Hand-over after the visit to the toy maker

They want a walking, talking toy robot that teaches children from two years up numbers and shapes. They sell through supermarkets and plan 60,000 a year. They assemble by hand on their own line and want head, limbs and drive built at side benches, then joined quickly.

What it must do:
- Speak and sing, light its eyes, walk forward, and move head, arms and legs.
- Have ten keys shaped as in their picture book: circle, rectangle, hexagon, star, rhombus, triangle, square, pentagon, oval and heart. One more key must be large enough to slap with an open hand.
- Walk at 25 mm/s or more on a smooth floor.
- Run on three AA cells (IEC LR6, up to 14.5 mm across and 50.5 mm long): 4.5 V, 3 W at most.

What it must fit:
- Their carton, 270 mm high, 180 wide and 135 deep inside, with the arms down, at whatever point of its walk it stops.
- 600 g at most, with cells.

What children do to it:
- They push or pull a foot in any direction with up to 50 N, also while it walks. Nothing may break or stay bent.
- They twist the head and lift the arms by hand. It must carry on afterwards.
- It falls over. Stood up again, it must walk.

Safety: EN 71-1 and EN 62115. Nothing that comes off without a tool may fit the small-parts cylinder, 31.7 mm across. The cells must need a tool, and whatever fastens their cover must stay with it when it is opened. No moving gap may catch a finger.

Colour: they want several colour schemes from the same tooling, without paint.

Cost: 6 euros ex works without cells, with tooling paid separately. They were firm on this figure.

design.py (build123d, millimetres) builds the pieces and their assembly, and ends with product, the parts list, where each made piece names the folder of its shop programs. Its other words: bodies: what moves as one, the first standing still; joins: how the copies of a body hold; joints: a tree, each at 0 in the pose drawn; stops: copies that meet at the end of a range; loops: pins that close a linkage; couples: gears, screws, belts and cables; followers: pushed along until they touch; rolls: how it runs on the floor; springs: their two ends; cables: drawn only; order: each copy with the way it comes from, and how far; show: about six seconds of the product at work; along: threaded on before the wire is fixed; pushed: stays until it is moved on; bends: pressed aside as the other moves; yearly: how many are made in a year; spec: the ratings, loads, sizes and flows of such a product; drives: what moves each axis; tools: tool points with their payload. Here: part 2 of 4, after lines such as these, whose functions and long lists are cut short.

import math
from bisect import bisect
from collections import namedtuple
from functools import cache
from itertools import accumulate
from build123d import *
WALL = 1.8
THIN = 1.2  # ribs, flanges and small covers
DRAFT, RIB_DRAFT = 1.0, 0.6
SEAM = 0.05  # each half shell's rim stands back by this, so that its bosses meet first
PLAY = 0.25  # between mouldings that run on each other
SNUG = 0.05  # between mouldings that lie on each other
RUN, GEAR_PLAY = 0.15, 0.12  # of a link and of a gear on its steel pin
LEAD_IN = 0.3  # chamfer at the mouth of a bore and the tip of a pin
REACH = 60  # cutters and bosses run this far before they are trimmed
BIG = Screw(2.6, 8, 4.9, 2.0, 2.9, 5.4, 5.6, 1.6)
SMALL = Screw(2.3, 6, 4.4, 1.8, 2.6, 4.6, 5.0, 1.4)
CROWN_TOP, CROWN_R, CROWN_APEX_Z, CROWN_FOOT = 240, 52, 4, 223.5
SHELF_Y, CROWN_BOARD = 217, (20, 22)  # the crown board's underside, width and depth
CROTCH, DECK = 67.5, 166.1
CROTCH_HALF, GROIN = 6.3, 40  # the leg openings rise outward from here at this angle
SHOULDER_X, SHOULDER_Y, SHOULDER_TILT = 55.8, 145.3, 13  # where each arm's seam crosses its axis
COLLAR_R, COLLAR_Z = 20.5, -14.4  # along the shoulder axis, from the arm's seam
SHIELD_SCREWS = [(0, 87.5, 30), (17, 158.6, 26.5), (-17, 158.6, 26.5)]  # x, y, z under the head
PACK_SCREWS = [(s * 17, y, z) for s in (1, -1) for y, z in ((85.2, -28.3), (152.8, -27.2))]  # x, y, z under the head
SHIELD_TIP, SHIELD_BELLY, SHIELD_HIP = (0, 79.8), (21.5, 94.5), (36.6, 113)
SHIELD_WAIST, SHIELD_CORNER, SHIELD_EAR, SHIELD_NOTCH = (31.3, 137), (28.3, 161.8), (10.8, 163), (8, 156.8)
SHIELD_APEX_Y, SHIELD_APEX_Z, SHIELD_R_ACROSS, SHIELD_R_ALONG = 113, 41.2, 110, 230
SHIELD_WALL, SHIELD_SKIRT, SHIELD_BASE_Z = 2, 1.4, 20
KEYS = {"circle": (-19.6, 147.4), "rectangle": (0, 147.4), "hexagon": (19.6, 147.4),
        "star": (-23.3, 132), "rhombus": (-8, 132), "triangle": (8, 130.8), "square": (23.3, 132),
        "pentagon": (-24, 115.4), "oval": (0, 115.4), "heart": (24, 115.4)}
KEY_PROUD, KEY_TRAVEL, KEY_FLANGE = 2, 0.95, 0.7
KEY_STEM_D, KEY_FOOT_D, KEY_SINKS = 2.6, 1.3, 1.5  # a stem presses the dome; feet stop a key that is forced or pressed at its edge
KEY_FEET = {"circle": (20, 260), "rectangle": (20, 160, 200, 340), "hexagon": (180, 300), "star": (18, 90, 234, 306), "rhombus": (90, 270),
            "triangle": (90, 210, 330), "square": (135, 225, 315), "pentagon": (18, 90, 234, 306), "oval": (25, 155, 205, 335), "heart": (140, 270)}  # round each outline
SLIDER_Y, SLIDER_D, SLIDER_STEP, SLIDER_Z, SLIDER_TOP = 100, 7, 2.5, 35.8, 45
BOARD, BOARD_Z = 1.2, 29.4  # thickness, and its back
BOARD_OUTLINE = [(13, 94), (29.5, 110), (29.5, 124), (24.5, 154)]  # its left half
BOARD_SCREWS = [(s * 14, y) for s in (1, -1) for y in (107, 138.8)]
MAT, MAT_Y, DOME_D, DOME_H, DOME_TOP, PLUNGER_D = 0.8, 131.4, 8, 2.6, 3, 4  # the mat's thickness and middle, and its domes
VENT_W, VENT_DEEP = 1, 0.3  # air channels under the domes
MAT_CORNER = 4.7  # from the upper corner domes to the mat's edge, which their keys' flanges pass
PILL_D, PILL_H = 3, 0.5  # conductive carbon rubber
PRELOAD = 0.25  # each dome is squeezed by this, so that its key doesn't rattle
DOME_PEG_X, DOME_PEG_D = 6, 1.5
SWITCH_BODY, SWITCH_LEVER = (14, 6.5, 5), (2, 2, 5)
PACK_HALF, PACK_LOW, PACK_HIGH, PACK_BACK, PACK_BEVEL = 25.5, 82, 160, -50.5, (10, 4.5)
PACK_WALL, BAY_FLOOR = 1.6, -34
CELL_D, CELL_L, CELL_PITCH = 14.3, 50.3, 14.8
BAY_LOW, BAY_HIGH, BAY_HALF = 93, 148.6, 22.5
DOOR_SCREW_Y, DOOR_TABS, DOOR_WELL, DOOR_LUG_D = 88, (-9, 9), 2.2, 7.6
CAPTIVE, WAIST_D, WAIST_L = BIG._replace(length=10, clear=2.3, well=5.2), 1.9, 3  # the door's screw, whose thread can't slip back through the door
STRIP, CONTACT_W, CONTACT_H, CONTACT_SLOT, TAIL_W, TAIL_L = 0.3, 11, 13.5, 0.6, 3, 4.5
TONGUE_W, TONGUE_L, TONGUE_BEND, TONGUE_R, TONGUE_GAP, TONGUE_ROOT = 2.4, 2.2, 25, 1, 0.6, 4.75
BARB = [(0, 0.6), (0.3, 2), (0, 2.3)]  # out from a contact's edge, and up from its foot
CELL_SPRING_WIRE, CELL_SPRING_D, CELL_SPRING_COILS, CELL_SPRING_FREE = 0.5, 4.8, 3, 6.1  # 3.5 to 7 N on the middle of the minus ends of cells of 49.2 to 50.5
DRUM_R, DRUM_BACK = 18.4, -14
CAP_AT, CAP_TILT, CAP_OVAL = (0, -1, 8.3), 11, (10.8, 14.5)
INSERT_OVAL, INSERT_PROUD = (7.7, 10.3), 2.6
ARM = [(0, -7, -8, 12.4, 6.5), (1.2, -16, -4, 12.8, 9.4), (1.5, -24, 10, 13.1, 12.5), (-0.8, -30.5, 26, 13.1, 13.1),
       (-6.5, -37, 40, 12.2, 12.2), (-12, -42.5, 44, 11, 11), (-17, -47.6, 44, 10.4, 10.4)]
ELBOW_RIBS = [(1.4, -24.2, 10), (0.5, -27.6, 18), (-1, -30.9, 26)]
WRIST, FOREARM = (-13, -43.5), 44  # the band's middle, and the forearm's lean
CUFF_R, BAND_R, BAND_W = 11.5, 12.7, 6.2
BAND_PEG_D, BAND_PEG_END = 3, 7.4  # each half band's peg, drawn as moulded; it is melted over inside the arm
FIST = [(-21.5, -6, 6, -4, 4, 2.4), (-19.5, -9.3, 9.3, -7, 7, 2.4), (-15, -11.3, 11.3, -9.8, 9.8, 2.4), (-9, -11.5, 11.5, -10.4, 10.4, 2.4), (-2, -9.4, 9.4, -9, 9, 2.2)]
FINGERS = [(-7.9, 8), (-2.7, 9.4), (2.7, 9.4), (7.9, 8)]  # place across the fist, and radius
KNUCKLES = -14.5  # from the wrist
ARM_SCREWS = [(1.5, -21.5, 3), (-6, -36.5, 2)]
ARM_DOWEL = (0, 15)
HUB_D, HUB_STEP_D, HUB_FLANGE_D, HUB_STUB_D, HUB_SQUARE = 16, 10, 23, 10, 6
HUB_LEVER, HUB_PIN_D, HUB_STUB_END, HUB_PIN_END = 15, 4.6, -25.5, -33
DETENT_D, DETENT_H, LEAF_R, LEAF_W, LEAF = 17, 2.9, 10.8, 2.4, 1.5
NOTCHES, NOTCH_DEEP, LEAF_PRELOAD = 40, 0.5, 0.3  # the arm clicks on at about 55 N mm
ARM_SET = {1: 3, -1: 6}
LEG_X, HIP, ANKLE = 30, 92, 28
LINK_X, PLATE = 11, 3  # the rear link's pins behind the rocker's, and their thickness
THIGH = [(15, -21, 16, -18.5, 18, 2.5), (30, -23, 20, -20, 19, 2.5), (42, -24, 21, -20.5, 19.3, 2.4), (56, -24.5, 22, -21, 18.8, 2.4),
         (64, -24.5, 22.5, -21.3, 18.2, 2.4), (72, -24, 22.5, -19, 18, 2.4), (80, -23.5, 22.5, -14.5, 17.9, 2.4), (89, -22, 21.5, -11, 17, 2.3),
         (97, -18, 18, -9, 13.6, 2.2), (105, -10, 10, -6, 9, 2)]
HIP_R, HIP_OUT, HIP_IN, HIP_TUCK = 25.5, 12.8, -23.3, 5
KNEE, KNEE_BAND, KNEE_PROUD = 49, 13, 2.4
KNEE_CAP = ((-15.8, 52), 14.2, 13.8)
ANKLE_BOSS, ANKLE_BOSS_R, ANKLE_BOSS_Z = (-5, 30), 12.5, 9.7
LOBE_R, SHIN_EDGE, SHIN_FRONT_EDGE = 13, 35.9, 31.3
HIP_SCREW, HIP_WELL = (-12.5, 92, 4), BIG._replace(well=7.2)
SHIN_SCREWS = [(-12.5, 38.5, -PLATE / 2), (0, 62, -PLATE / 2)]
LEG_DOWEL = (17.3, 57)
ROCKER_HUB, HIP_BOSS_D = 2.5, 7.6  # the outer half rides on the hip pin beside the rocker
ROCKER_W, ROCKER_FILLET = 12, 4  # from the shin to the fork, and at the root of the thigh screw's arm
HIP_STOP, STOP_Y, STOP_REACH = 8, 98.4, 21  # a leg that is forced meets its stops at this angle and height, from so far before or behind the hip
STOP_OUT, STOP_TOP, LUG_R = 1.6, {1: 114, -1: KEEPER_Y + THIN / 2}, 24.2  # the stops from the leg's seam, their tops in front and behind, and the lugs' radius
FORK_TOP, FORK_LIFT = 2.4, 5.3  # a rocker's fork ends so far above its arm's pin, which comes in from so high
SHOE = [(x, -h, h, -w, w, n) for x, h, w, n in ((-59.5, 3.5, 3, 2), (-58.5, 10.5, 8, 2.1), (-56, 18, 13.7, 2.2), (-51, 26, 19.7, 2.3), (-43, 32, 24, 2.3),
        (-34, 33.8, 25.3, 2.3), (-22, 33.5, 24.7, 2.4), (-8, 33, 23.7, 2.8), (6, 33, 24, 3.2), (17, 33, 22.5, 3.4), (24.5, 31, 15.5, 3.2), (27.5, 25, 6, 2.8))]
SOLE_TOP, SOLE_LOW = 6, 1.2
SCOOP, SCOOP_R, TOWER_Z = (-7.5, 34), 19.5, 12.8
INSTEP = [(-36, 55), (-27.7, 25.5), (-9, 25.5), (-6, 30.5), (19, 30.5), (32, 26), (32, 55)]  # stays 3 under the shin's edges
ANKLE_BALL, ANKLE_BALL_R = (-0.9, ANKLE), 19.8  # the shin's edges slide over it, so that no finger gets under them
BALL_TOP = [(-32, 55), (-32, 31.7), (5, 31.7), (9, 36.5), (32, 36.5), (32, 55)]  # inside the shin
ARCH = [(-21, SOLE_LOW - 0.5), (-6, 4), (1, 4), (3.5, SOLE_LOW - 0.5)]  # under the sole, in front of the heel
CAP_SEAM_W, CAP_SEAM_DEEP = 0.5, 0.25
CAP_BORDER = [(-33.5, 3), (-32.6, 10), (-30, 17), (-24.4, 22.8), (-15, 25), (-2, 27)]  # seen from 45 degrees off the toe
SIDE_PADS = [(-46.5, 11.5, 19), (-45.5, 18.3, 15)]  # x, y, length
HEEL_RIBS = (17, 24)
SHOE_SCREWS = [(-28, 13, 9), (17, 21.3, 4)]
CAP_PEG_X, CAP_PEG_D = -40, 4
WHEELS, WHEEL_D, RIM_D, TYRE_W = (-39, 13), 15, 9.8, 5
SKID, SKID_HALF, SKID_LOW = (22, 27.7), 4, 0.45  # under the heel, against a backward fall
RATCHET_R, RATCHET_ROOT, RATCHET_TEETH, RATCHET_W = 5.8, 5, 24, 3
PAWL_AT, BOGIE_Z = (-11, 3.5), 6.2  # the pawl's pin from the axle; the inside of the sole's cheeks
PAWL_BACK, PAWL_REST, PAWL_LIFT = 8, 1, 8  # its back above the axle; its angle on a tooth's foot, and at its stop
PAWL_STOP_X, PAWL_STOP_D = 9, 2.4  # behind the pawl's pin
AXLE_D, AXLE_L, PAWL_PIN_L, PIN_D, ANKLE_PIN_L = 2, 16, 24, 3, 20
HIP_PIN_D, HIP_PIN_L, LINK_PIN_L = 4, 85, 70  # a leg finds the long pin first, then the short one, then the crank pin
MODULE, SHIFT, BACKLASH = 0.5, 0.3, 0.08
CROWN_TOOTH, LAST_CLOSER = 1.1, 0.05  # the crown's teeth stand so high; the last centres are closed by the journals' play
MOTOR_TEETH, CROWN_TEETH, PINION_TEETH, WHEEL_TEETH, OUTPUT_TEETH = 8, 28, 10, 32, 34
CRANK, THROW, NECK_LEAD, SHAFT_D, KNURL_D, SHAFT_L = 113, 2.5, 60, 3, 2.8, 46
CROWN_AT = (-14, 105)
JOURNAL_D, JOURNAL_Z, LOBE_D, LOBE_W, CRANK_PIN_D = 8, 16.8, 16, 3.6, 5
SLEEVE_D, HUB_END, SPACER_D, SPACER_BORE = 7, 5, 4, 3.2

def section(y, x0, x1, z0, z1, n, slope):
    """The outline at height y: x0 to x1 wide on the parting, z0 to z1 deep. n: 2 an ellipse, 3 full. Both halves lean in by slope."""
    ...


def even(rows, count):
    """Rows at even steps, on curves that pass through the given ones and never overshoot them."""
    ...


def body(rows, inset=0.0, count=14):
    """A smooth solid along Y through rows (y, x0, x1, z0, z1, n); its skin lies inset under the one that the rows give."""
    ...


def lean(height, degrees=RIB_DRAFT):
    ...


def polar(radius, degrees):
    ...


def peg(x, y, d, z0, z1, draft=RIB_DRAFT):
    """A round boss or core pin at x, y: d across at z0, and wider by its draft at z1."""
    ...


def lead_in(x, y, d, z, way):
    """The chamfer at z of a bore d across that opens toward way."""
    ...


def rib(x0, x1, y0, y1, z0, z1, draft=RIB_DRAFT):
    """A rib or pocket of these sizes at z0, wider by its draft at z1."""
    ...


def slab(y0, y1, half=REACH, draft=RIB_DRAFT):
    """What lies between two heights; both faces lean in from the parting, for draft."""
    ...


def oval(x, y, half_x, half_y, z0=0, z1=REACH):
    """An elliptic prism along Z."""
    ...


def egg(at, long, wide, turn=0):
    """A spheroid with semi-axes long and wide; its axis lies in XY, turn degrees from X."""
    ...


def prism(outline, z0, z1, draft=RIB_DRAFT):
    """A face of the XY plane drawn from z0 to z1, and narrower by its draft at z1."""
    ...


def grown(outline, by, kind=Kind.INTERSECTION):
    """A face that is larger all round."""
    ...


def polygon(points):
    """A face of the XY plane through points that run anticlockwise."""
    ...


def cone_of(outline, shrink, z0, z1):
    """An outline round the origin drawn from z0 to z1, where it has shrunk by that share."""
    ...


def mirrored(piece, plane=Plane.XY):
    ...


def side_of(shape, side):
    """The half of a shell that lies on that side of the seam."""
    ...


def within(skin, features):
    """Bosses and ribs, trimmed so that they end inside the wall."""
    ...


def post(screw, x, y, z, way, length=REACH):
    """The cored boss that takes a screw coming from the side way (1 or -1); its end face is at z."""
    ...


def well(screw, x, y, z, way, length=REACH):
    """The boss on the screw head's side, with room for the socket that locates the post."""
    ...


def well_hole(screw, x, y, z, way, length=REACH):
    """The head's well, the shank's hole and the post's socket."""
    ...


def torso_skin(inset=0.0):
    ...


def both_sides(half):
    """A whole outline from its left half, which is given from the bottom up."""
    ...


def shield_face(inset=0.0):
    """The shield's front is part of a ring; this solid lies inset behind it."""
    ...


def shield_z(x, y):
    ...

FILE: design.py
@cache
def shield_outline():
    with BuildSketch() as outline:
        with BuildLine():
            ThreePointArc(SHIELD_TIP, SHIELD_BELLY, SHIELD_HIP)
            ThreePointArc(SHIELD_HIP, SHIELD_WAIST, SHIELD_CORNER)
            Polyline(SHIELD_CORNER, SHIELD_EAR, SHIELD_NOTCH, (0, SHIELD_NOTCH[1]), SHIELD_TIP)
        make_face()
        mirror(about=Plane.YZ)
        for (x, y), radius in ((SHIELD_TIP, 4), (SHIELD_HIP, 5), (SHIELD_CORNER, 6), (SHIELD_EAR, 3), (SHIELD_NOTCH, 1)):
            fillet([v for v in outline.vertices() if math.dist((abs(v.X), v.Y), (x, y)) < 0.01], radius)
    return outline.face()


def shield_body(skirt, wall):
    outline = grown(shield_outline(), 0.4 - skirt)
    return prism(outline, SHIELD_BASE_Z - bool(skirt), SHIELD_APEX_Z + 1, 3) & shield_face(wall)


@cache
def key_outline(name, grow=0.0):
    with BuildSketch() as outline:
        if name == "circle":
            Circle(6.7 + grow)
        elif name == "oval":
            Ellipse(9.5 + grow, 5.1 + grow)
        elif name == "heart":
            with BuildLine():
                lobe = ThreePointArc((0, 3.2), (3.8, 5.3), (6.3, -0.8))
                TangentArc(lobe @ 1, (0, -6.9), tangent=lobe % 1)
                mirror(about=Plane.YZ)
            make_face()
        elif name == "star":
            Polygon([polar(3.8 if k % 2 else 7.7, 90 + 36 * k) for k in range(10)], align=None)
        elif name == "rhombus":
            Polygon((5.3, 0), (0, 8.2), (-5.3, 0), (0, -8.2))
        elif name in ("rectangle", "square"):
            Rectangle(*{"rectangle": (16.4, 8.2), "square": (10.2, 10.2)}[name])
        else:
            sides, radius, turn = {"triangle": (3, 7.9, 90), "pentagon": (5, 6.7, 90), "hexagon": (6, 6.9, 0)}[name]
            RegularPolygon(radius, sides, rotation=turn)
        if name in ("circle", "oval"):
            return outline.face()
        fillet([v for v in outline.vertices() if name != "heart" or abs(v.X) < 0.01], 0.8)
    return grown(outline.face(), grow, Kind.ARC)


def slider_slot():
    with BuildSketch() as slot:
        with Locations((0, SLIDER_Y)):
            SlotCenterToCenter(2 * SLIDER_STEP + 0.1, SLIDER_D + 0.4)
    return slot.face()


def make_shield():
    with BuildPart() as shield:
        add(shield_body(0, 0))
        fillet(shield.faces().filter_by(GeomType.TORUS).edges(), 1.2)
        add(shield_body(SHIELD_SKIRT, SHIELD_WALL), mode=Mode.SUBTRACT)
        add(torso_skin(-SNUG), mode=Mode.SUBTRACT)
        posts = [post(SMALL, x, y, z + SMALL.floor, -1, 20) for x, y, z in SHIELD_SCREWS] + [post(SMALL, x, y, BOARD_Z + BOARD, -1, 20) for x, y in BOARD_SCREWS]
        add(within(shield_face(SHIELD_WALL / 2), posts))
        with BuildSketch(Plane.XY.offset(BOARD_Z)):
            for name, at in KEYS.items():
                add(key_outline(name, PLAY).moved(Pos(*at)))
            add(slider_slot())
        extrude(amount=20, mode=Mode.SUBTRACT)
        add(prism(slider_slot(), shield_z(0, SLIDER_Y) - 0.8, SHIELD_APEX_Z + 1, -45), mode=Mode.SUBTRACT)
    return shield.part


def key_ceiling(name):
    return shield_z(*KEYS[name]) + KEY_PROUD - 1.6


def key_hollow(name, wall=THIN):
    """The room under a key's top."""
    outline = key_outline(name).outer_wire()
    inner = outline.distance_to((0, 0, 0))
    top = key_ceiling(name) + THIN - wall
    if name in ("circle", "star"):
        return peg(*KEYS[name], 2 * (inner - wall), BOARD_Z, top, -DRAFT)
    return cone_of(outline.scale(1 - wall / inner, about=(0, 0, 0)), 0.08, BOARD_Z, top).moved(Pos(*KEYS[name]))


def key_feet(name):
    """Under the key's rim, clear of the dome."""
    outline = key_outline(name)
    rims = [max(v.center().length for e in (outline & Edge.make_line((0, 0), polar(20, angle))).edges() for v in e.vertices()) for angle in KEY_FEET[name]]
    spots = [tuple(Vector(KEYS[name]) + polar(rim - PLAY, angle))[:2] for rim, angle in zip(rims, KEY_FEET[name])]
    return [peg(x, y, KEY_FOOT_D, BOARD_Z + BOARD + MAT + KEY_SINKS, shield_z(x, y) - SHIELD_WALL - 0.5) for x, y in spots]


def key(name):
    at, outline, z = Pos(*KEYS[name]), key_outline(name), shield_z(*KEYS[name])
    with BuildPart() as cap:
        add(peg(*KEYS[name], outline.bounding_box().size.X, z - 5, z + 5, -DRAFT) if name == "circle" else cone_of(outline.outer_wire(), 0.03, z - 5, z + 5).moved(at))
        add(shield_face(-KEY_PROUD), mode=Mode.INTERSECT)
        fillet(cap.faces().filter_by(GeomType.TORUS).edges(), 0.5)
        with BuildSketch(Plane.XY.offset(z - 5)):  # flange
            add(key_outline(name, KEY_FLANGE).moved(at))
        flange = extrude(amount=10, mode=Mode.PRIVATE)
        add(flange & shield_body(SHIELD_SKIRT + PLAY, SHIELD_WALL + SNUG / 2))
        add([shield_face(SHIELD_WALL + 1), key_hollow(name) & shield_face(1 - KEY_PROUD)], mode=Mode.SUBTRACT)
        add([peg(*KEYS[name], KEY_STEM_D, BOARD_Z + BOARD + DOME_TOP - PRELOAD, key_ceiling(name) + 0.8), *key_feet(name)])
    return cap.part


def make_circle_key():
    return key("circle")


def make_rectangle_key():
    return key("rectangle")


def make_hexagon_key():
    return key("hexagon")


def make_star_key():
    return key("star")


def make_rhombus_key():
    return key("rhombus")


def make_triangle_key():
    return key("triangle")


def make_square_key():
    return key("square")


def make_pentagon_key():
    return key("pentagon")


def make_oval_key():
    return key("oval")


def make_heart_key():
    return key("heart")


def make_slider():
    with BuildPart() as slider:
        with BuildSketch():  # plate that hides the slot
            RectangleRounded(4 * SLIDER_STEP + SLIDER_D + 1.5, SLIDER_D + 2, 2)
        extrude(amount=THIN)
        add(peg(0, 0, SLIDER_D, THIN, SLIDER_TOP - SLIDER_Z, -DRAFT))
        fillet(slider.faces().sort_by(Axis.Z)[-1].edges(), 2.8)
        half, deep = (SWITCH_LEVER[0] + RUN) / 2, BOARD_Z + BOARD + SWITCH_BODY[2] + SWITCH_LEVER[2] - SLIDER_Z
        add([rib(-half, half, -half, half, deep + 2, 0), rib(-half, half, -half, half, 0.8, 0, 45)], mode=Mode.SUBTRACT)  # socket for the switch's lever, with its lead-in
    return slider.part


def dome(height):
    """A contact dome on z = 0 with a plunger of that height, and the room under it, in which the pill hangs."""
    with BuildPart() as outside:
        with BuildSketch(Plane.XZ):
            Polygon((0, 0), (DOME_D / 2, 0), (DOME_D / 2, MAT), (PLUNGER_D / 2 + 0.5, DOME_H), (PLUNGER_D / 2, DOME_H), (PLUNGER_D / 2 - 0.1, height), (0, height), align=None)
        revolve(axis=Axis.Z)
    with BuildPart() as room:
        with BuildSketch(Plane.XZ):
            Polygon((0, 0), (DOME_D / 2 - 0.6, 0), (DOME_D / 2 - 0.6, MAT - 0.2), (PLUNGER_D / 2 + 0.1, DOME_H - 0.5), (PILL_D / 2, DOME_H - 0.5),
                    (PILL_D / 2, KEY_TRAVEL + PILL_H), (0, KEY_TRAVEL + PILL_H), align=None)
        revolve(axis=Axis.Z)
    return outside.solid(), room.solid()


def make_key_mat():
    with BuildPart() as mat:
        with BuildSketch(Plane((0, -MAT_Y, 0))):
            low = KEYS["oval"][1] - DOME_D / 2 - 1.2
            add(polygon(both_sides(BOARD_OUTLINE)))
            split(bisect_by=Plane((0, low, 0), z_dir=(0, 1, 0)))
            for name, way in (("hexagon", 40), ("circle", 140)):
                split(bisect_by=Plane(KEYS[name], z_dir=polar(1, way)).offset(MAT_CORNER), keep=Keep.BOTTOM)
            with Locations(*BOARD_SCREWS):
                Circle(SMALL.boss / 2 + 0.2, mode=Mode.SUBTRACT)
        extrude(amount=MAT)
        outside, room = dome(DOME_TOP)
        with Locations(*[(x, y - MAT_Y) for x, y in KEYS.values()]):
            add(outside)
            add(room, mode=Mode.SUBTRACT)
        with Locations(*[(0, KEYS[name][1] - MAT_Y) for name in ("circle", "star", "oval")]):  # an air channel along each row
            Box(2 * REACH, VENT_W, 2 * VENT_DEEP, mode=Mode.SUBTRACT)
    return mat.part


def make_crown_dome():
    outside, room = dome(CROWN_FOOT + PRELOAD - SHELF_Y - BOARD)
    with BuildPart() as pad:
        with BuildSketch():
            RectangleRounded(2 * DOME_PEG_X + 3, DOME_D + 2, 2)
        extrude(amount=MAT)
        add(outside)
        add(room, mode=Mode.SUBTRACT)
        Box(VENT_W, REACH, 2 * VENT_DEEP, mode=Mode.SUBTRACT)  # air channel
        add([peg(s * DOME_PEG_X, 0, DOME_PEG_D + 0.2, 0, -BOARD + 0.1, 0) for s in (1, -1)])
    return pad.part


def make_main_board():
    with BuildPart() as board:
        with BuildSketch():
            add(polygon(both_sides(BOARD_OUTLINE)))
            with Locations(*BOARD_SCREWS):
                Circle(SMALL.clear / 2, mode=Mode.SUBTRACT)
        extrude(amount=BOARD)
    return board.part


def make_crown_board():
    with BuildPart() as board:
        with BuildSketch():
            Rectangle(*CROWN_BOARD)
            with GridLocations(2 * DOME_PEG_X, 0, 2, 1):
                Circle(DOME_PEG_D / 2, mode=Mode.SUBTRACT)
        extrude(amount=BOARD)
    return board.part


# ================================================================ Battery pack
CELL_Z = BAY_FLOOR - CELL_D / 2 - SNUG
DOOR_Z = PACK_BACK + PACK_WALL  # the door's inner face


def pack_body(inset):
    """Widest at the bay's floor, and bevelled at the top."""
    with BuildSketch() as outline:
        with Locations((0, (PACK_LOW + PACK_HIGH) / 2)):
            RectangleRounded(2 * (PACK_HALF - inset), PACK_HIGH - PACK_LOW - 2 * inset, 3.5 - inset)
    deep, drop = PACK_BEVEL
    top = PACK_HIGH - inset * math.hypot(1, drop / deep)
    box = prism(outline.face(), BAY_FLOOR, PACK_BACK + inset).fuse(prism(outline.face(), BAY_FLOOR, -15, -RIB_DRAFT if inset else RIB_DRAFT))
    return box.split(Plane((0, top, PACK_BACK + deep), z_dir=(0, deep, -drop)), Keep.BOTTOM)


def bay(grow=0.0):
    return rib(-BAY_HALF - grow, BAY_HALF + grow, BAY_LOW - grow, BAY_HIGH + grow, BAY_FLOOR + grow, PACK_BACK - 1)


def contact_places():
    """(x of the middle, end of the bay, cells that it touches) of the four contacts; the cells lie in series."""
    return [(-CELL_PITCH / 2, 1, 2), (CELL_PITCH, 1, 1), (CELL_PITCH / 2, -1, 2), (-CELL_PITCH, -1, 1)]


def tab_windows():
    """The core reaches through these to form the ledge for the door's tabs."""
    return [rib(x - 3.3, x + 3.3, BAY_HIGH + 1.15, BAY_HIGH + 3.3, DOOR_Z - 0.1, BAY_FLOOR + 2) for x in DOOR_TABS]


def make_pack():
    with BuildPart() as pack:
        add(pack_body(0))
        fillet(pack.faces().filter_by(lambda f: f.normal_at().Y > 0.5 and f.normal_at().Z < -0.3).edges().filter_by(Axis.X), 1.5)
        rooms = pack_body(PACK_WALL).cut(rib(-REACH, REACH, BAY_LOW - 2.4, BAY_HIGH + 2.2, BAY_FLOOR + PACK_WALL, PACK_BACK))
        add(rooms, mode=Mode.SUBTRACT)
        add(torso_skin(-SNUG), mode=Mode.SUBTRACT)
        posts = [post(SMALL, 0, 0, z - SMALL.floor, 1, 25).moved(Location((x, y, 0), -90)) for x, y, z in PACK_SCREWS]
        seat, bottom = DOOR_Z + DOOR_WELL, PACK_BACK + DOOR_WELL + CAPTIVE.length + 0.8
        lock = [rib(-5.5, 5.5, PACK_LOW, BAY_LOW - 1, seat + THIN, PACK_BACK), peg(0, DOOR_SCREW_Y, BIG.boss - 0.2, bottom + THIN, PACK_BACK)]
        add(within(pack_body(PACK_WALL / 2), posts + lock))
        add([peg(0, DOOR_SCREW_Y, BIG.pilot - 0.1, bottom, PACK_BACK), peg(0, DOOR_SCREW_Y, DOOR_LUG_D + 0.2, seat, PACK_BACK, 0)], mode=Mode.SUBTRACT)
        add(bay(), mode=Mode.SUBTRACT)
        with BuildSketch(Plane.XY.offset(DOOR_Z)):  # the door's rebate
            add(door_outline(SNUG * 3))
        extrude(amount=-PACK_WALL, mode=Mode.SUBTRACT)
        for x in DOOR_TABS:  # ways for the door's tabs
            add(rib(x - 3.3, x + 3.3, BAY_HIGH - 1, BAY_HIGH + 1.15, DOOR_Z + THIN + 0.8, DOOR_Z, 0), mode=Mode.SUBTRACT)
        add(tab_windows(), mode=Mode.SUBTRACT)
        for x, end, cells in contact_places():  # slots for the contacts
            half, wall = (CONTACT_W + (cells - 1) * CELL_PITCH) / 2 + 0.1, BAY_HIGH if end > 0 else BAY_LOW
            for s in (1, -1):
                y0, y1 = sorted((wall - end * CONTACT_SLOT, wall - end * (CONTACT_SLOT + 1)))
                add(rib(x + s * (half - 1.3), x + s * (half + 2.6), min(y0, wall + end), max(y1, wall + end), BAY_FLOOR - 3, BAY_FLOOR + 0.5, 0) & bay(0.5))
            add(rib(x - half, x + half, *sorted((wall, wall - end * CONTACT_SLOT)), BAY_FLOOR, BAY_FLOOR - 4, 0), mode=Mode.SUBTRACT)
            if cells == 1:
                add(rib(x - 1.8, x + 1.8, *sorted((wall, wall - end * 1.2)), BAY_FLOOR - 1, BAY_FLOOR + 3, 0), mode=Mode.SUBTRACT)
    return pack.part


def door_outline(grow=0.0):
    with BuildSketch() as outline:
        with Locations((0, (BAY_LOW + BAY_HIGH) / 2)):
            RectangleRounded(2 * (BAY_HALF + 1 + grow), BAY_HIGH - BAY_LOW + 2 + 2 * grow, 1.5)
        with Locations((0, DOOR_SCREW_Y + 2)):
            SlotCenterToCenter(4, DOOR_LUG_D + 2 * grow, rotation=90)
    return outline.face()


def make_battery_door():
    with BuildPart() as door:
        with BuildSketch(Plane.XY.offset(DOOR_Z)):
            add(door_outline())
        extrude(amount=-PACK_WALL)
        add(peg(0, DOOR_SCREW_Y, DOOR_LUG_D - 0.2, DOOR_Z, DOOR_Z + DOOR_WELL, 0))  # the screw's head lies flush in this well
        add([peg(0, DOOR_SCREW_Y, CAPTIVE.well, PACK_BACK + DOOR_WELL, PACK_BACK), peg(0, DOOR_SCREW_Y, CAPTIVE.clear, PACK_BACK, 0, 0)], mode=Mode.SUBTRACT)
        for x in DOOR_TABS:  # tabs that hook under the pack's back
            add(rib(x - 3, x + 3, BAY_HIGH - 2, BAY_HIGH + 3, DOOR_Z, DOOR_Z + THIN, 0))
        add(rib(1 - BAY_HALF, BAY_HALF - 1, BAY_LOW + 0.15, BAY_LOW + 0.15 + THIN, DOOR_Z, DOOR_Z + THIN, 0))  # locates it in the bay
    return door.part


def contact(cells):
    """A plate in XY whose foot is at y = 0, with barbs on its edges; a single one has a solder tail.

    It has a short tongue toward +Z for each cell: a plus bears on the tongue, a minus on the spring that is soldered round it."""
    root, places = CONTACT_H - TONGUE_ROOT, [(k - (cells - 1) / 2) * CELL_PITCH for k in range(cells)]
    with BuildPart() as plate:
        with BuildSketch():
            half = (CONTACT_W + (cells - 1) * CELL_PITCH) / 2
            Polygon(both_sides([(half + out, y) for out, y in ((0, 0), *BARB, (0, CONTACT_H))]), align=None)
            if cells == 1:
                Rectangle(TAIL_W, TAIL_L, align=(Align.CENTER, Align.MAX))
            with Locations(*[(x, root) for x in places]):
                Rectangle(TONGUE_W + 2 * TONGUE_GAP, TONGUE_L + 1.5 * TONGUE_GAP, align=(Align.CENTER, Align.MAX), mode=Mode.SUBTRACT)
        extrude(amount=STRIP)
        with BuildSketch(Plane.YZ.offset(-TONGUE_W / 2)) as side:
            with BuildLine():
                bend = CenterArc((root, STRIP + TONGUE_R), TONGUE_R + STRIP / 2, -90, -TONGUE_BEND)
                PolarLine(bend @ 1, TONGUE_L, direction=bend % 1)
            trace(line_width=STRIP)
        tongue = extrude(amount=TONGUE_W, dir=(1, 0, 0), mode=Mode.PRIVATE)
        with Locations(*[(x, 0) for x in places]):
            add(tongue)
    return plate.part


def make_double_contact():
    return contact(2)


def make_single_contact():
    return contact(1)


TONGUE_TIP = STRIP + (TONGUE_R * (1 - math.cos(math.radians(TONGUE_BEND))) + TONGUE_L * math.sin(math.radians(TONGUE_BEND)))
CELL_SPRING_FITTED = BAY_HIGH - BAY_LOW - TONGUE_TIP - CELL_L - STRIP


def make_cell_spring():
    return tube(CELL_SPRING_D, CELL_SPRING_D - 2 * CELL_SPRING_WIRE, CELL_SPRING_FITTED)


# ================================================================ Arms
CAP = Pos(*CAP_AT) * Rot(X=-CAP_TILT)
HAND = Pos(*WRIST) * Rot(Z=-FOREARM)


def ellipse_on(place, x, y, half_x, half_y, z):
    return Wire([Edge.make_ellipse(half_x, half_y, Plane((x, y, z)))]).moved(place)


def drum(inset):
    """The shoulder: a barrel that ends in a cone and a leaning oval face."""
    barrel = peg(0, 0, 2 * (DRUM_R - inset), 0, DRUM_BACK + inset, -DRAFT).fuse(peg(0, 0, 2 * (DRUM_R - inset), 0, 14, -DRAFT))
    wide, high = (half - 0.3 * inset for half in CAP_OVAL)
    cone = Solid.make_loft([ellipse_on(CAP, 0, 0, wide, high, -inset), ellipse_on(CAP, 0, 5.5, wide + 38, high + 36, -26 - inset)], ruled=True)
    return barrel & cone


@cache
def sleeve(inset):
    rows = [section(0, inset - r, r - inset, inset - r, out - inset, 2, lean(1, DRAFT)).moved(Pos(x, y) * Rot(Z=-tilt)) for x, y, tilt, r, out in ARM]
    return Solid.make_loft(rows)


@cache
def arm_body(inset=0.0):
    return drum(inset).fuse(sleeve(inset), body(FIST, inset, 9).moved(HAND))


def ring_of(profile, place):
    """A profile of (radius, y) turned round the Y axis of a place."""
    return Solid.revolve(polygon(profile), 360, Axis.Y).moved(place * Rot(Y=90))


def fist_notch():
    """The gap between thumb and forefinger."""
    corners = [(-9.5, -1), (-15.5, -1), (-15, 4.2)]
    return Solid.extrude(Face(Wire.make_polygon([(-4, y, z) for y, z in corners])), (-12, 0, 0)).moved(HAND)


def band_hole(side):
    """For the peg of a wrist band's half."""
    return peg(0, 0, BAND_PEG_D + PLAY, side * (BAND_PEG_END - 1), side * (BAND_R + 2), 0).moved(HAND)


@cache
def arm_shell():
    with BuildPart() as arm:
        add(arm_body())
        add([Solid.make_torus(12.4, 1.3, Plane.XZ).moved(Pos(x, y) * Rot(Z=-tilt) * Rot(Y=90)) for x, y, tilt in ELBOW_RIBS])
        half = BAND_W / 2
        add(ring_of([(9.5, -half - 1.6), (CUFF_R, -half - 1), (CUFF_R, half + 0.3), (9.5, half + 1.3)], HAND))
        for across_fist, radius in FINGERS:
            add(egg((across_fist, KNUCKLES, 0), 3.7, radius).moved(HAND))
        add(egg((-4, -11.5, -7), 7.5, 4.6, 105).moved(HAND))  # thumb
        add(arm_body(WALL), mode=Mode.SUBTRACT)
    return arm.part


def insert_prism(grow, z0=0):
    return oval(0, 0.3, INSERT_OVAL[0] + grow, INSERT_OVAL[1] + grow, z0, 20)


def cap_layer(z0, z1):
    return Solid.make_box(60, 60, z1 - z0, Plane((-30, -30, z0))).moved(CAP)


@cache
def make_left_arm_outer():
    with BuildPart() as half:
        add(side_of(arm_shell(), 1))
        add(insert_prism(THIN) & cap_layer(-0.5, 0.6))  # rim round the insert
        add([insert_prism(2 * SNUG), fist_notch(), band_hole(1)], mode=Mode.SUBTRACT)
        posts = [post(SMALL, x, y, -z, -1, 20) for x, y, z in ARM_SCREWS] + [peg(*ARM_DOWEL, 3.6, SEAM, 20)]
        add(within(arm_body(WALL / 2), posts))
        add(peg(*ARM_DOWEL, 1.8, SEAM, -2.5, 0))
    return half.part


def ridge(r0, r1, height, flat):
    """A ridge along X with 45 degree flanks, standing on z = 0; a negative height hangs under it."""
    foot = flat / 2 + abs(height)
    return Solid.extrude(Face(Wire.make_polygon([(r0, y, z) for y, z in ((-foot, 0), (foot, 0), (flat / 2, height), (-flat / 2, height))])), (r1 - r0, 0, 0))


@cache
def make_left_arm_inner():
    floor = DRUM_BACK + WALL
    with BuildPart() as half:
        add(side_of(arm_shell(), -1))
        bosses = [well(SMALL, x, y, -z, -1, 20) for x, y, z in ARM_SCREWS] + [post(SMALL._replace(pilot=2.05, boss=4.2), *ARM_DOWEL, -SEAM, 1, 20)]
        add(within(arm_body(WALL / 2), bosses))
        add([hole for x, y, z in ARM_SCREWS for hole in well_hole(SMALL, x, y, -z, -1, 20)], mode=Mode.SUBTRACT)
        notch = ridge(LEAF_R - LEAF_W / 2 - 0.3, LEAF_R + LEAF_W / 2 + 0.3, -NOTCH_DEEP, 0.2).moved(Pos(Z=floor))
        add([notch.moved(Rot(Z=90 - ARM_SET[1] + k * 360 / NOTCHES)) for k in range(NOTCHES)], mode=Mode.SUBTRACT)  # for the detent
        add([peg(0, 0, HUB_STEP_D + PLAY, DRUM_BACK, floor, 0), band_hole(-1)], mode=Mode.SUBTRACT)
    return half.part


def make_right_arm_outer():
    return mirrored(make_left_arm_outer())


def make_right_arm_inner():
    return mirrored(make_left_arm_inner())


def make_shoulder_insert():
    with BuildPart() as insert:
        add(egg((0, 1.3, INSERT_PROUD - 16), 23.5, 16, 90).moved(CAP) & insert_prism(0) & cap_layer(-WALL - 0.5, 5))
        add(insert_prism(THIN) & cap_layer(-WALL - SNUG - 1, -WALL - SNUG))  # flange
        add(egg((0, 1.3, INSERT_PROUD - 16), 22, 14.5, 90).moved(CAP) & insert_prism(-THIN), mode=Mode.SUBTRACT)
    return insert.part


def make_wrist_band():
    """One half of a band, round Y."""
    half = BAND_W / 2
    with BuildPart() as band:
        add(ring_of([(CUFF_R + SNUG / 2, -half), (BAND_R - 0.3, -half + 0.2), (BAND_R, -half + 0.8), (BAND_R, half - 0.8), (BAND_R - 0.3, half - 0.2), (CUFF_R + SNUG / 2, half)], Rot(Y=180)))
        split(bisect_by=Plane.XY.offset(SEAM))
        studs = [Solid.make_sphere(2.2, Plane.XZ).moved(Rot(Y=turn) * Pos(Z=BAND_R - 1.7)) for turn in (-36, 0, 36)]
        add([stud - Solid.make_cylinder(CUFF_R + 0.5, 10, Plane.XZ.offset(-5)) for stud in studs])
        add(peg(0, 0, BAND_PEG_D, BAND_PEG_END, BAND_R - 0.5, 0))
    return band.part


HUB_FLANGE = COLLAR_Z - WALL - PLAY  # its outer face
HUB_TOP = DRUM_BACK + WALL + PLAY  # where the detent sits


def make_arm_hub():
    with BuildPart() as hub:
        with BuildSketch(Plane.XY.offset(HUB_FLANGE)):  # flange and lever
            Circle(HUB_FLANGE_D / 2)
            with Locations((0, -HUB_LEVER / 2)):
                SlotCenterToCenter(HUB_LEVER, HUB_PIN_D + 2.4, rotation=90)
        extrude(amount=-2)
        add([peg(0, 0, HUB_D, HUB_FLANGE, DRUM_BACK, 0), peg(0, 0, HUB_STEP_D, DRUM_BACK, HUB_TOP, 0)])
        add(rib(-HUB_SQUARE / 2, HUB_SQUARE / 2, -HUB_SQUARE / 2, HUB_SQUARE / 2, HUB_TOP, HUB_TOP + DETENT_H, 0))
        add([peg(0, 0, HUB_STUB_D, HUB_STUB_END, HUB_FLANGE - 1), peg(0, -HUB_LEVER, HUB_PIN_D, HUB_PIN_END, HUB_FLANGE - 1)])
        levels = hub.edges().group_by(Axis.Z)
        chamfer(levels[0] + levels[-1], LEAD_IN)
        add([peg(0, 0, HUB_STUB_D - 3.4, HUB_FLANGE + 1, HUB_STUB_END), peg(0, -HUB_LEVER, 1.7, HUB_PIN_END + 3, HUB_FLANGE)], mode=Mode.SUBTRACT)
        add([peg(0, 0, BIG.pilot, HUB_FLANGE, HUB_TOP + DETENT_H), lead_in(0, 0, BIG.pilot, HUB_TOP + DETENT_H, 1)], mode=Mode.SUBTRACT)
    return hub.part


def make_detent():
    """Its disc keeps the arm on the hub, and two curved leaves press their teeth into the notches of the arm's wall."""
    with BuildPart() as detent:
        with BuildSketch():
            for turn in (0, 180):
                with BuildLine():
                    CenterArc((0, 0), LEAF_R, turn, 98)
                trace(line_width=LEAF_W)
            Rectangle(2 * LEAF_R + LEAF_W + 0.4, 5.5)
            Circle(DETENT_D / 2)
        extrude(amount=LEAF)
        add([peg(0, 0, DETENT_D - 1, LEAF, LEAF + 0.7, -30), peg(0, 0, HUB_SQUARE + 5, LEAF, DETENT_H + THIN, 0)])
        tooth = ridge(LEAF_R - LEAF_W / 2 + 0.2, LEAF_R + LEAF_W / 2 - 0.2, -PLAY - NOTCH_DEEP - LEAF_PRELOAD, 0.3)
        add([tooth.moved(Rot(Z=turn)) for turn in (90, 270)])
        half = (HUB_SQUARE + RUN) / 2
        add([rib(-half, half, -half, half, 0, DETENT_H, 0), peg(0, 0, BIG.clear, 0, 2 * DETENT_H, 0)], mode=Mode.SUBTRACT)
    return detent.part


# ================================================================ Legs
def hip_barrel(inset):
    """Turns inside the torso's leg opening."""
    radius = HIP_R - inset
    with BuildPart() as barrel:
        with BuildSketch(Plane.YZ):
            with BuildLine():
                EllipticalCenterArc((0, 0), radius, HIP_OUT - inset, start_angle=0, arc_size=90)
                FilletPolyline((radius, 0), (radius - lean(HIP_IN, DRAFT), HIP_IN + inset), (0, HIP_IN + inset), radius=3 - inset)
                Line((0, HIP_IN + inset), (0, HIP_OUT - inset))
            make_face()
        revolve(axis=Axis.Z)
    return barrel.solid().moved(Pos(Y=HIP))


def round_knee(steps, count):
    """A body whose rows (height from the knee, how far out) follow the thigh."""
    _, x0, x1, z0, z1, n = even(THIGH[2:4], 3)[1]
    return body([(KNEE + y, x0 - out, x1 + out, z0 - out, z1 + out, n) for y, out in steps], 0, count)


@cache
def knee_band(inset=0.0):
    half = KNEE_BAND / 2
    steps = ((-half, -0.6), (-half + 0.8, 1.5), (-4, KNEE_PROUD - 0.2), (0, KNEE_PROUD), (4, KNEE_PROUD - 0.2), (half - 0.8, 1.5), (half, -0.6))
    return round_knee([(y, out - inset) for y, out in steps], 11)


def knee_room(wall):
    """The hollow behind the band."""
    half = KNEE_BAND / 2 - wall
    return round_knee([(-half, -wall - 0.6), (1.6 - half, 1.6 - wall), (half - 1.6, 1.6 - wall), (half, -wall - 0.6)], 7)


def knee_grooves(side):
    """Part the band into three ribs."""
    return [rib(-REACH, REACH, KNEE + y - 0.25, KNEE + y + 0.25, side * 11, side * 30, 2.5) - knee_band(0.8) for y in (-2.1, 2.1)]


@cache
def leg_body(inset=0.0):
    at, long, wide = KNEE_CAP
    bosses = [Solid.make_sphere(ANKLE_BOSS_R - inset, Plane((*ANKLE_BOSS, s * ANKLE_BOSS_Z), x_dir=(0, 0, -s), z_dir=(0, 1, 0))) for s in (1, -1)]
    solid = body(THIGH, inset, 13)
    for lump in (hip_barrel(inset), knee_room(inset) if inset else knee_band(), egg((*at, 0), long - inset, wide - inset, 90), *bosses):
        solid = solid.fuse(lump)
    return solid


LEG_TOP = Plane((0, CROTCH + lean(LEG_X - CROTCH_HALF, GROIN) + HIP_TUCK, 0), z_dir=(0, *polar(1, -GROIN)))


def tower_room(side):
    """Between the lobes, for the shoe's ball."""
    return rib(-REACH, 0, 0, SHIN_FRONT_EDGE - 0.5, side * (TOWER_Z + 0.3), 0)

def leg_trim(side):
    """What is left of a half: a lobe reaches down beside the shoe, and the top is cut parallel to the torso's edge."""
    with BuildSketch() as outline:
        with Locations((0, SHIN_EDGE)):
            Rectangle(2 * REACH, 2 * REACH, align=(Align.CENTER, Align.MIN))
        with Locations((ANKLE_BOSS[0], SHIN_FRONT_EDGE)):
            Rectangle(REACH, 10, align=(Align.MAX, Align.MIN))
        with Locations(ANKLE_BOSS):
            Circle(LOBE_R)
            Polygon(polar(LOBE_R, 190), polar(LOBE_R, -25), (LOBE_R + 6, LOBE_R), (-LOBE_R - 2, LOBE_R), align=None)
    return (prism(outline.face(), side * SEAM, side * 30) - tower_room(side)).split(LEG_TOP, Keep.BOTTOM)


@cache
def leg_shell():
    return leg_body() - leg_body(WALL)


def hip_bearing():
    """The leg's own bearing on the hip pin, a web that carries it down to the knee, and a rib whose notch holds the rear link's eye."""
    start, half = ROCKER_HUB + SNUG, HIP_PIN_D / 2 + 2 + PLAY
    guide = rib(0, HIP_R, HIP - THIN / 2, HIP + THIN / 2, start, 25) - rib(LINK_X - half, LINK_X + half, HIP - 5, HIP + 5, HUB_END + PLAY, 0, 10)
    return [peg(0, HIP, HIP_BOSS_D, start, 25), rib(-THIN / 2, THIN / 2, SHIN_SCREWS[1][1] + BIG.pilot, HIP, start, 25), guide]


def hip_lugs():
    """On the top edge, before and behind the hip; each lies level when it meets its stop in the torso."""
    lugs = [rib(s * STOP_REACH, s * HIP_R, HIP + 1, STOP_Y, SEAM, HIP_OUT).moved(about(0, HIP, -s * HIP_STOP)) for s in (1, -1)]
    return [lug & peg(0, HIP, 2 * LUG_R, SEAM, HIP_OUT) for lug in lugs]


@cache
def make_left_leg_outer():
    with BuildPart() as half:
        add(leg_shell() & leg_trim(1))
        add(knee_grooves(1), mode=Mode.SUBTRACT)
        bosses = [well(HIP_WELL, *HIP_SCREW, 1, 20), *(post(BIG, *at, -1, 25) for at in SHIN_SCREWS), peg(*LEG_DOWEL, 4, SEAM, 25), *hip_bearing()]
        add(within(body(THIGH, WALL / 2, 13).fuse(hip_barrel(WALL / 2)), bosses))
        add(within(hip_barrel(PLAY), hip_lugs()))
        add(well_hole(HIP_WELL, *HIP_SCREW, 1, 20), mode=Mode.SUBTRACT)
        add([peg(0, HIP, HIP_PIN_D + RUN, HIP_PIN_L / 2 - LEG_X + 0.4, ROCKER_HUB, 0.5), lead_in(0, HIP, HIP_PIN_D + 2 * RUN, ROCKER_HUB + SNUG, -1)], mode=Mode.SUBTRACT)
        add(peg(*LEG_DOWEL, 1.75, SEAM, -2.5, 0))
    return half.part


@cache
def make_left_leg_inner():
    with BuildPart() as half:
        add(leg_shell() & leg_trim(-1))
        add(knee_grooves(-1), mode=Mode.SUBTRACT)
        bosses = [*(peg(x, y, BIG.well + 2 * THIN, z, -25) for x, y, z in SHIN_SCREWS), post(BIG._replace(boss=4), *LEG_DOWEL, -SEAM, 1, 25)]
        add(within(body(THIGH, WALL / 2, 13), bosses))
        add([hole for at in SHIN_SCREWS for hole in well_hole(BIG, *at, -1, 25)[:2]], mode=Mode.SUBTRACT)
    return half.part


def make_right_leg_outer():
    return mirrored(make_left_leg_outer())


def make_right_leg_inner():
    return mirrored(make_left_leg_inner())


ARM_PIN_S = (LEG_X - SHOULDER_X - HUB_LEVER * math.sin(math.radians(SHOULDER_TILT))) / math.cos(math.radians(SHOULDER_TILT))
ARM_PIN_Y = SHOULDER_Y + ARM_PIN_S * math.sin(math.radians(SHOULDER_TILT)) - HUB_LEVER * math.cos(math.radians(SHOULDER_TILT))


def eye(x, y, pin, z0, z1):
    """A hub for a steel pin, from the plate's inner face both ways."""
    return [peg(x, y, pin + 4, -PLATE / 2, z, -RIB_DRAFT) for z in (z0, z1) if z != -PLATE / 2]


def bore(x, y, d, z0, z1, waist):
    """A hole from z0 to z1 that two core pins form; they meet at its waist."""
    return [cutter for z, way in ((z0, -1), (z1, 1)) for cutter in (peg(x, y, d, waist, z + way, 0.5), lead_in(x, y, d, z, way))]


def flare(width, y):
    """The mouth of a fork that ends at y."""
    return polygon([(-width / 2, y - 0.8), (width / 2, y - 0.8), (width / 2 + 0.8, y), (-width / 2 - 0.8, y)])


@cache
def make_left_rocker():
    """Swings on the hip pin; the crank pin runs in its slot, and the arm's pin in its fork."""
    with BuildPart() as rocker:
        with BuildSketch(Plane.XY.offset(-PLATE / 2)) as outline:
            with Locations((0, (ANKLE + HIP) / 2)):
                SlotCenterToCenter(HIP - ANKLE, PIN_D + 5, rotation=90)
            with Locations((0, SHIN_SCREWS[0][1])):
                RectangleRounded(ROCKER_W, ARM_PIN_Y + FORK_TOP - SHIN_SCREWS[0][1], 2, align=(Align.CENTER, Align.MIN))
            for x, y, _ in (HIP_SCREW, SHIN_SCREWS[0]):
                with Locations((x / 2, y)):
                    SlotCenterToCenter(abs(x), BIG.boss + 4)
            fillet(outline.vertices().sort_by_distance((-ROCKER_W / 2, HIP))[:2], ROCKER_FILLET)
            with Locations(*[at[:2] for at in SHIN_SCREWS]):
                Circle(BIG.boss / 2 + 0.15, mode=Mode.SUBTRACT)
            with Locations((0, CRANK)):
                SlotCenterToCenter(2 * THROW + 0.6, CRANK_PIN_D + PLAY, rotation=90, mode=Mode.SUBTRACT)
            with Locations((0, ARM_PIN_Y + 5)):
                SlotCenterToCenter(10.6, HUB_PIN_D + 0.4, rotation=90, mode=Mode.SUBTRACT)
            add(flare(HUB_PIN_D + 0.4, ARM_PIN_Y + FORK_TOP), mode=Mode.SUBTRACT)
        extrude(amount=PLATE - 0.05)
        add([*eye(0, HIP, HIP_PIN_D, -PLATE / 2, ROCKER_HUB), *eye(0, ANKLE, PIN_D, -HUB_END, HUB_END), *(peg(*HIP_SCREW[:2], BIG.boss, z, 0) for z in (HIP_SCREW[2], -PLATE))])
        holes = [*bore(0, HIP, HIP_PIN_D + RUN, -PLATE / 2, ROCKER_HUB, 1), *bore(0, ANKLE, PIN_D + RUN, -HUB_END, HUB_END, 0), peg(*HIP_SCREW[:2], BIG.pilot, -PLATE, 10, RIB_DRAFT)]
        add(holes, mode=Mode.SUBTRACT)
    return rocker.part


def make_right_rocker():
    return mirrored(make_left_rocker())


def make_rear_link():
    """With the rocker it makes a parallelogram that keeps the sole level."""
    with BuildPart() as link:
        with BuildSketch(Plane.XY.offset(-PLATE / 2)):
            with Locations((LINK_X, (ANKLE + HIP) / 2)):
                Rectangle(4.5, HIP - ANKLE)
        extrude(amount=PLATE - 0.05)
        add(rib(LINK_X - 1.5, LINK_X + 1.5, ANKLE, HIP, HUB_END - 0.5, 0))  # against buckling
        add([*eye(LINK_X, HIP, HIP_PIN_D, -PLATE / 2, HUB_END), *eye(LINK_X, ANKLE, PIN_D, -HUB_END, HUB_END)])
        add([*bore(LINK_X, HIP, HIP_PIN_D + RUN, -PLATE / 2, HUB_END, 1), *bore(LINK_X, ANKLE, PIN_D + RUN, -HUB_END, HUB_END, 0)], mode=Mode.SUBTRACT)
    return link.part


# ================================================================ Shoes
WHEEL_Y, SOLE_MID = WHEEL_D / 2, (SHOE[0][0] + SHOE[-1][0]) / 2
PAWL_PINS = [(x + PAWL_AT[0], WHEEL_Y + PAWL_AT[1]) for x in WHEELS]


@cache
def shoe_skin(inset=0.0):
    return body(SHOE, inset, 17).moved(Pos(Y=SOLE_TOP) * Rot(Z=-90))


def above(line, inset):
    """Cuts away what lies over a line seen from the side."""
    return prism(grown(polygon(line), inset), 0, 30, -RIB_DRAFT)


def ankle_ball(inset):
    """Rises inside the shin, between its lobes."""
    ball = Solid.make_sphere(ANKLE_BALL_R - inset, Plane((*ANKLE_BALL, 0), x_dir=(0, -1, 0), z_dir=(0, 0, 1)))
    return (ball & rib(-REACH, REACH, 0, REACH, SEAM, TOWER_Z - inset, 0)).cut(above(BALL_TOP, inset))


@cache
def shoe_body(inset=0.0):
    """The half on the +Z side, with the scoop in which the leg's lobe swings."""
    scoop = peg(*SCOOP, 2 * (SCOOP_R + inset), TOWER_Z - inset, 30, 2)
    heel = slab(-2 * REACH, SHOE[-1][0] - SNUG - inset, REACH, 2).moved(Rot(Z=-90))
    return (shoe_skin(inset) & heel).split(Plane.XY.offset(SEAM), Keep.TOP).cut(above(INSTEP, inset)).cut(scoop).fuse(ankle_ball(inset))


def shoe_notches():
    """For the rocker and the rear link, and for the toe cap's peg."""
    return [rib(-6.5, LINK_X + 4, ANKLE + 1, REACH, HUB_END + PLAY, -1, 2), peg(0, CAP_PEG_X, CAP_PEG_D + 2 * SNUG, ANKLE + 2, REACH, 0).moved(Plane.ZX.location)]


def pawl_stops():
    """A peg over each pawl's back: when the toy falls, the pawl lifts no further, and drops back on its wheel."""
    run, rise = polar(1, PAWL_LIFT)
    high = (PAWL_BACK - PAWL_AT[1] + PAWL_STOP_D / 2 + PAWL_STOP_X * rise) / run
    return [peg(x + PAWL_STOP_X, y + high, PAWL_STOP_D, TYRE_W / 2 + 0.4, 30) for x, y in PAWL_PINS]


@cache
def shoe_half():
    with BuildPart() as half:
        add(shoe_body())
        with BuildSketch(Plane.XY.offset(10)):  # two raised pads on the side
            for x, y, length in SIDE_PADS:
                with Locations((x, y)):
                    SlotOverall(length, 4.6)
        pads = extrude(amount=20, mode=Mode.PRIVATE)
        add(pads & shoe_skin(-0.45))
        add([egg((SHOE[-1][0] - 4.2 - (y - HEEL_RIBS[0]) * 0.03, y, 0), 2.4, 5.6, 90).split(Plane.XY.offset(SEAM), Keep.TOP) for y in HEEL_RIBS])
        add(shoe_body(WALL), mode=Mode.SUBTRACT)
        add(slab(SOLE_TOP + SNUG, REACH), mode=Mode.INTERSECT)
        sockets = [peg(x, ANKLE, PIN_D + 4, HUB_END + 0.2, 30) for x in (0, LINK_X)] + [peg(x, y, AXLE_D + 2.4, BOGIE_Z + 1.8, 30) for x, y in PAWL_PINS]
        stops = [rib(x - 0.8, x + 0.8, WHEEL_Y - 1.1, WHEEL_Y + 2, AXLE_L / 2 + PLAY, 30) for x in WHEELS]  # shut the axles in
        add(within(shoe_body(WALL / 2), sockets + stops + pawl_stops()))
        add([peg(x, ANKLE, PIN_D + 0.1, ANKLE_PIN_L / 2 + 0.2, 0) for x in (0, LINK_X)], mode=Mode.SUBTRACT)
        add([peg(x, y, AXLE_D + 0.1, PAWL_PIN_L / 2 + 0.2, 0) for x, y in PAWL_PINS], mode=Mode.SUBTRACT)
        add([lead_in(x, ANKLE, PIN_D + 0.2, HUB_END + 0.2, -1) for x in (0, LINK_X)] + [lead_in(x, y, AXLE_D + 0.2, BOGIE_Z + 1.8, -1) for x, y in PAWL_PINS], mode=Mode.SUBTRACT)
        add(shoe_notches(), mode=Mode.SUBTRACT)
    return half.part


@cache
def make_left_shoe_outer():
    with BuildPart() as half:
        add(shoe_half())
        add(within(shoe_skin(WALL / 2), [post(SMALL, *at, -1, 30) for at in SHOE_SCREWS]))
    return half.part


@cache
def make_right_shoe_inner():
    with BuildPart() as half:
        add(shoe_half())
        add(within(shoe_skin(WALL / 2), [well(SMALL, x, y, -z, 1, 40) for x, y, z in SHOE_SCREWS]))
        add([hole for x, y, z in SHOE_SCREWS for hole in well_hole(SMALL, x, y, -z, 1, 40)], mode=Mode.SUBTRACT)
    return half.part


def make_right_shoe_outer():
    return mirrored(make_left_shoe_outer())


def make_left_shoe_inner():
    return mirrored(make_right_shoe_inner())


def cap_trims():
    """Cut the toe cap back from the blue side panels, and from the instep."""
    with BuildPart() as trim:
        with BuildSketch(Plane((0, 0, 0), x_dir=(1, 0, 1), z_dir=(-1, 0, 1)).offset(12)):
            with BuildLine():
                Spline(*CAP_BORDER)
                Polyline(CAP_BORDER[-1], (10, CAP_BORDER[-1][1]), (10, 0), (CAP_BORDER[0][0], 0), CAP_BORDER[0])
            make_face()
        extrude(amount=45, dir=(-1, 0, 1))
    (x0, y0), (x1, y1) = INSTEP[:2]
    behind = Solid.extrude(polygon([(x0, y0), (x1 + (x1 - x0), y1 + (y1 - y0)), (x1, -40), (REACH, -40), (REACH, y0)]).moved(Pos(Z=-40)), (0, 0, 80))
    return [behind, trim.solid(), trim.solid().mirror(Plane.XY)]


def make_toe_cap():
    with BuildPart() as cap:
        add(shoe_skin(-THIN - SNUG))
        add(shoe_skin(-SNUG), mode=Mode.SUBTRACT)
        split(bisect_by=Plane.ZX.offset(SOLE_TOP + 2 * SNUG))
        for trim in cap_trims():
            add(trim, mode=Mode.SUBTRACT)
        add(rib(-2 * REACH, 0, 0, REACH, -CAP_SEAM_W / 2, CAP_SEAM_W / 2, 0) - shoe_skin(CAP_SEAM_DEEP - THIN - SNUG), mode=Mode.SUBTRACT)  # seam down the middle
        add(within(shoe_skin(-THIN / 2), [peg(0, CAP_PEG_X, CAP_PEG_D - 0.1, 35.5, REACH).moved(Plane.ZX.location)]))
    return cap.part


def sole_outline():
    """Round the shoe and, at the toe, its cap; in XZ, about the sole's middle."""
    rows = even(SHOE, 17)
    side = [(x - THIN * (x < -50), w + (0.9 if x < -52 else 0.3)) for x, _, _, _, w, _ in rows]
    points = [(x - SOLE_MID, 0, w) for x, w in side] + [(x - SOLE_MID, 0, -w) for x, w in side[::-1]]
    return Wire([Edge.make_spline([Vector(p) for p in points], periodic=True)])


def sole_body(inset, y0, y1):
    """Narrows toward the floor."""
    box = sole_outline().bounding_box().size
    ends = []
    for y in (y0, y1):
        back = inset + lean(SOLE_TOP - y, 18)
        ends.append(scale(sole_outline(), (1 - 2 * back / box.X, 1, 1 - 2 * back / box.Z), about=(0, 0, 0), mode=Mode.PRIVATE).wires()[0].moved(Pos(SOLE_MID, y)))
    return Solid.make_loft(ends, ruled=True)


def arch(grow=0.0):
    """The hollow across the sole, between ball and heel."""
    with BuildSketch() as outline:
        Polygon(*ARCH[::-1], (ARCH[0][0], -5), (ARCH[-1][0], -5), align=None)
        fillet(outline.vertices().group_by(Axis.Y)[-1], 2.5)
    return Solid.extrude(grown(outline.face(), grow, Kind.ARC).moved(Pos(Z=-REACH)), (0, 0, 2 * REACH))


def sole_holes():
    return [(x, WHEEL_Y) for x in WHEELS] + PAWL_PINS


def make_sole():
    upright = Plane.ZX.location
    with BuildPart() as sole:
        add(sole_body(0, SOLE_LOW, SOLE_TOP))
        add(rib(-SKID_HALF, SKID_HALF, *SKID, SKID_LOW, SOLE_TOP).moved(upright))
        add(sole_body(WALL, SOLE_LOW + WALL, SOLE_TOP + 1) - arch(THIN + 0.3), mode=Mode.SUBTRACT)
        for x in WHEELS:  # two cheeks for each wheel, and a window whose edge keeps the tyre on
            add([rib(s * (BOGIE_Z + 0.1), s * (BOGIE_Z + 1.5), x + PAWL_AT[0] - 3, x + 3, WHEEL_Y + PAWL_AT[1] + 3, SOLE_LOW + 1).moved(upright) for s in (1, -1)])
            add(rib(-TYRE_W / 2 - 0.6, BOGIE_Z - 0.3, x - 6.8, x + 6.8, 0, SOLE_TOP - 1, 0).moved(upright), mode=Mode.SUBTRACT)
        add([arch(), *(peg(x, y, AXLE_D + 0.1, -BOGIE_Z - 2, BOGIE_Z + 2, 0) for x, y in sole_holes())], mode=Mode.SUBTRACT)
    return sole.part


def make_wheel():
    pitch = 360 / RATCHET_TEETH
    with BuildPart() as wheel:
        with BuildSketch(Plane.XY.offset(TYRE_W / 2 + 0.2)):  # ratchet
            Polygon([polar(r, 90 + k * pitch + a) for k in range(RATCHET_TEETH) for r, a in ((RATCHET_ROOT, 0), (RATCHET_R, 0), (RATCHET_R, 2.5))], align=None)
        extrude(amount=RATCHET_W - 0.4)
        add(peg(0, 0, RIM_D, TYRE_W / 2 + 0.2, -TYRE_W / 2, -RIB_DRAFT))
        add(peg(0, 0, RIM_D - 2.2, TYRE_W / 2, -TYRE_W), mode=Mode.SUBTRACT)
        add([peg(0, 0, 4.2, -BOGIE_Z + 0.2, TYRE_W / 2 + 0.2), peg(0, 0, 4.2, TYRE_W / 2 + 0.2, BOGIE_Z - 0.2, 0)])
        Cylinder((AXLE_D + RUN) / 2, 2 * BOGIE_Z, mode=Mode.SUBTRACT)
        add(lead_in(0, 0, AXLE_D + RUN, 0.2 - BOGIE_Z, -1), mode=Mode.SUBTRACT)
    return wheel.part


def make_tyre():
    with BuildPart() as tyre:
        Cylinder(WHEEL_D / 2, TYRE_W)
        chamfer(tyre.edges().filter_by(GeomType.CIRCLE), 0.6)
        Cylinder(RIM_D / 2 - 0.25, TYRE_W, mode=Mode.SUBTRACT)  # stretched over the wheel
    return tyre.part


def make_pawl():
    """Its weight lays its hook behind a tooth; drawn round its pin."""
    hook = [(-11, 1.6), (-8.4, 2.9), (-3, 6.15), (0.03, 6.3), (0.03, 5.06), (0.3, 5.15), (1.3, 5.9), (1.3, PAWL_BACK), (-3.5, PAWL_BACK), (-11, 5.4)]
    with BuildPart() as pawl:
        with BuildSketch(Plane.XY.offset(TYRE_W / 2 + 0.4)):
            Polygon([(x - PAWL_AT[0], y - PAWL_AT[1]) for x, y in hook], align=None)
        extrude(amount=RATCHET_W - 0.6)
        add([peg(0, 0, 4.4, TYRE_W / 2 + 0.4, s * (BOGIE_Z - 0.2), -RIB_DRAFT) for s in (1, -1)])
        add(bore(0, 0, AXLE_D + RUN, 0.2 - BOGIE_Z, BOGIE_Z - 0.2, 0), mode=Mode.SUBTRACT)
    return pawl.part


# ================================================================ Gearbox
def meeting(a, ra, b, rb):
    """The point ra from a and rb from b, to the right of the way from a to b."""
    span, way = math.dist(a, b), math.degrees(math.atan2(b[1] - a[1], b[0] - a[0]))
    dx, dy = polar(ra, way - math.degrees(math.acos((ra ** 2 + span ** 2 - rb ** 2) / (2 * ra * span))))
    return a[0] + dx, a[1] + dy


STAGE, LAST_STAGE = MODULE * (PINION_TEETH + WHEEL_TEETH) / 2, MODULE * (PINION_TEETH + OUTPUT_TEETH) / 2 - LAST_CLOSER
SECOND_AT = tuple(Vector(CROWN_AT) + polar(STAGE, -15))[:2]
THIRD_AT = meeting(SECOND_AT, STAGE, (0, CRANK), LAST_STAGE)
MOTOR_X = CROWN_AT[0]


def involute(angle):
    return math.tan(angle) - angle


def tooth_angle(teeth, shift, radius):
    """Half the angle that a 20 degree involute tooth takes at that radius."""
    pressure = math.radians(20)
    base = MODULE * teeth / 2 * math.cos(pressure)
    half = (math.pi / 2 + 2 * shift * math.tan(pressure) - BACKLASH / MODULE / 2) / teeth
    return half + involute(pressure) - involute(math.acos(min(base / radius, 1)))
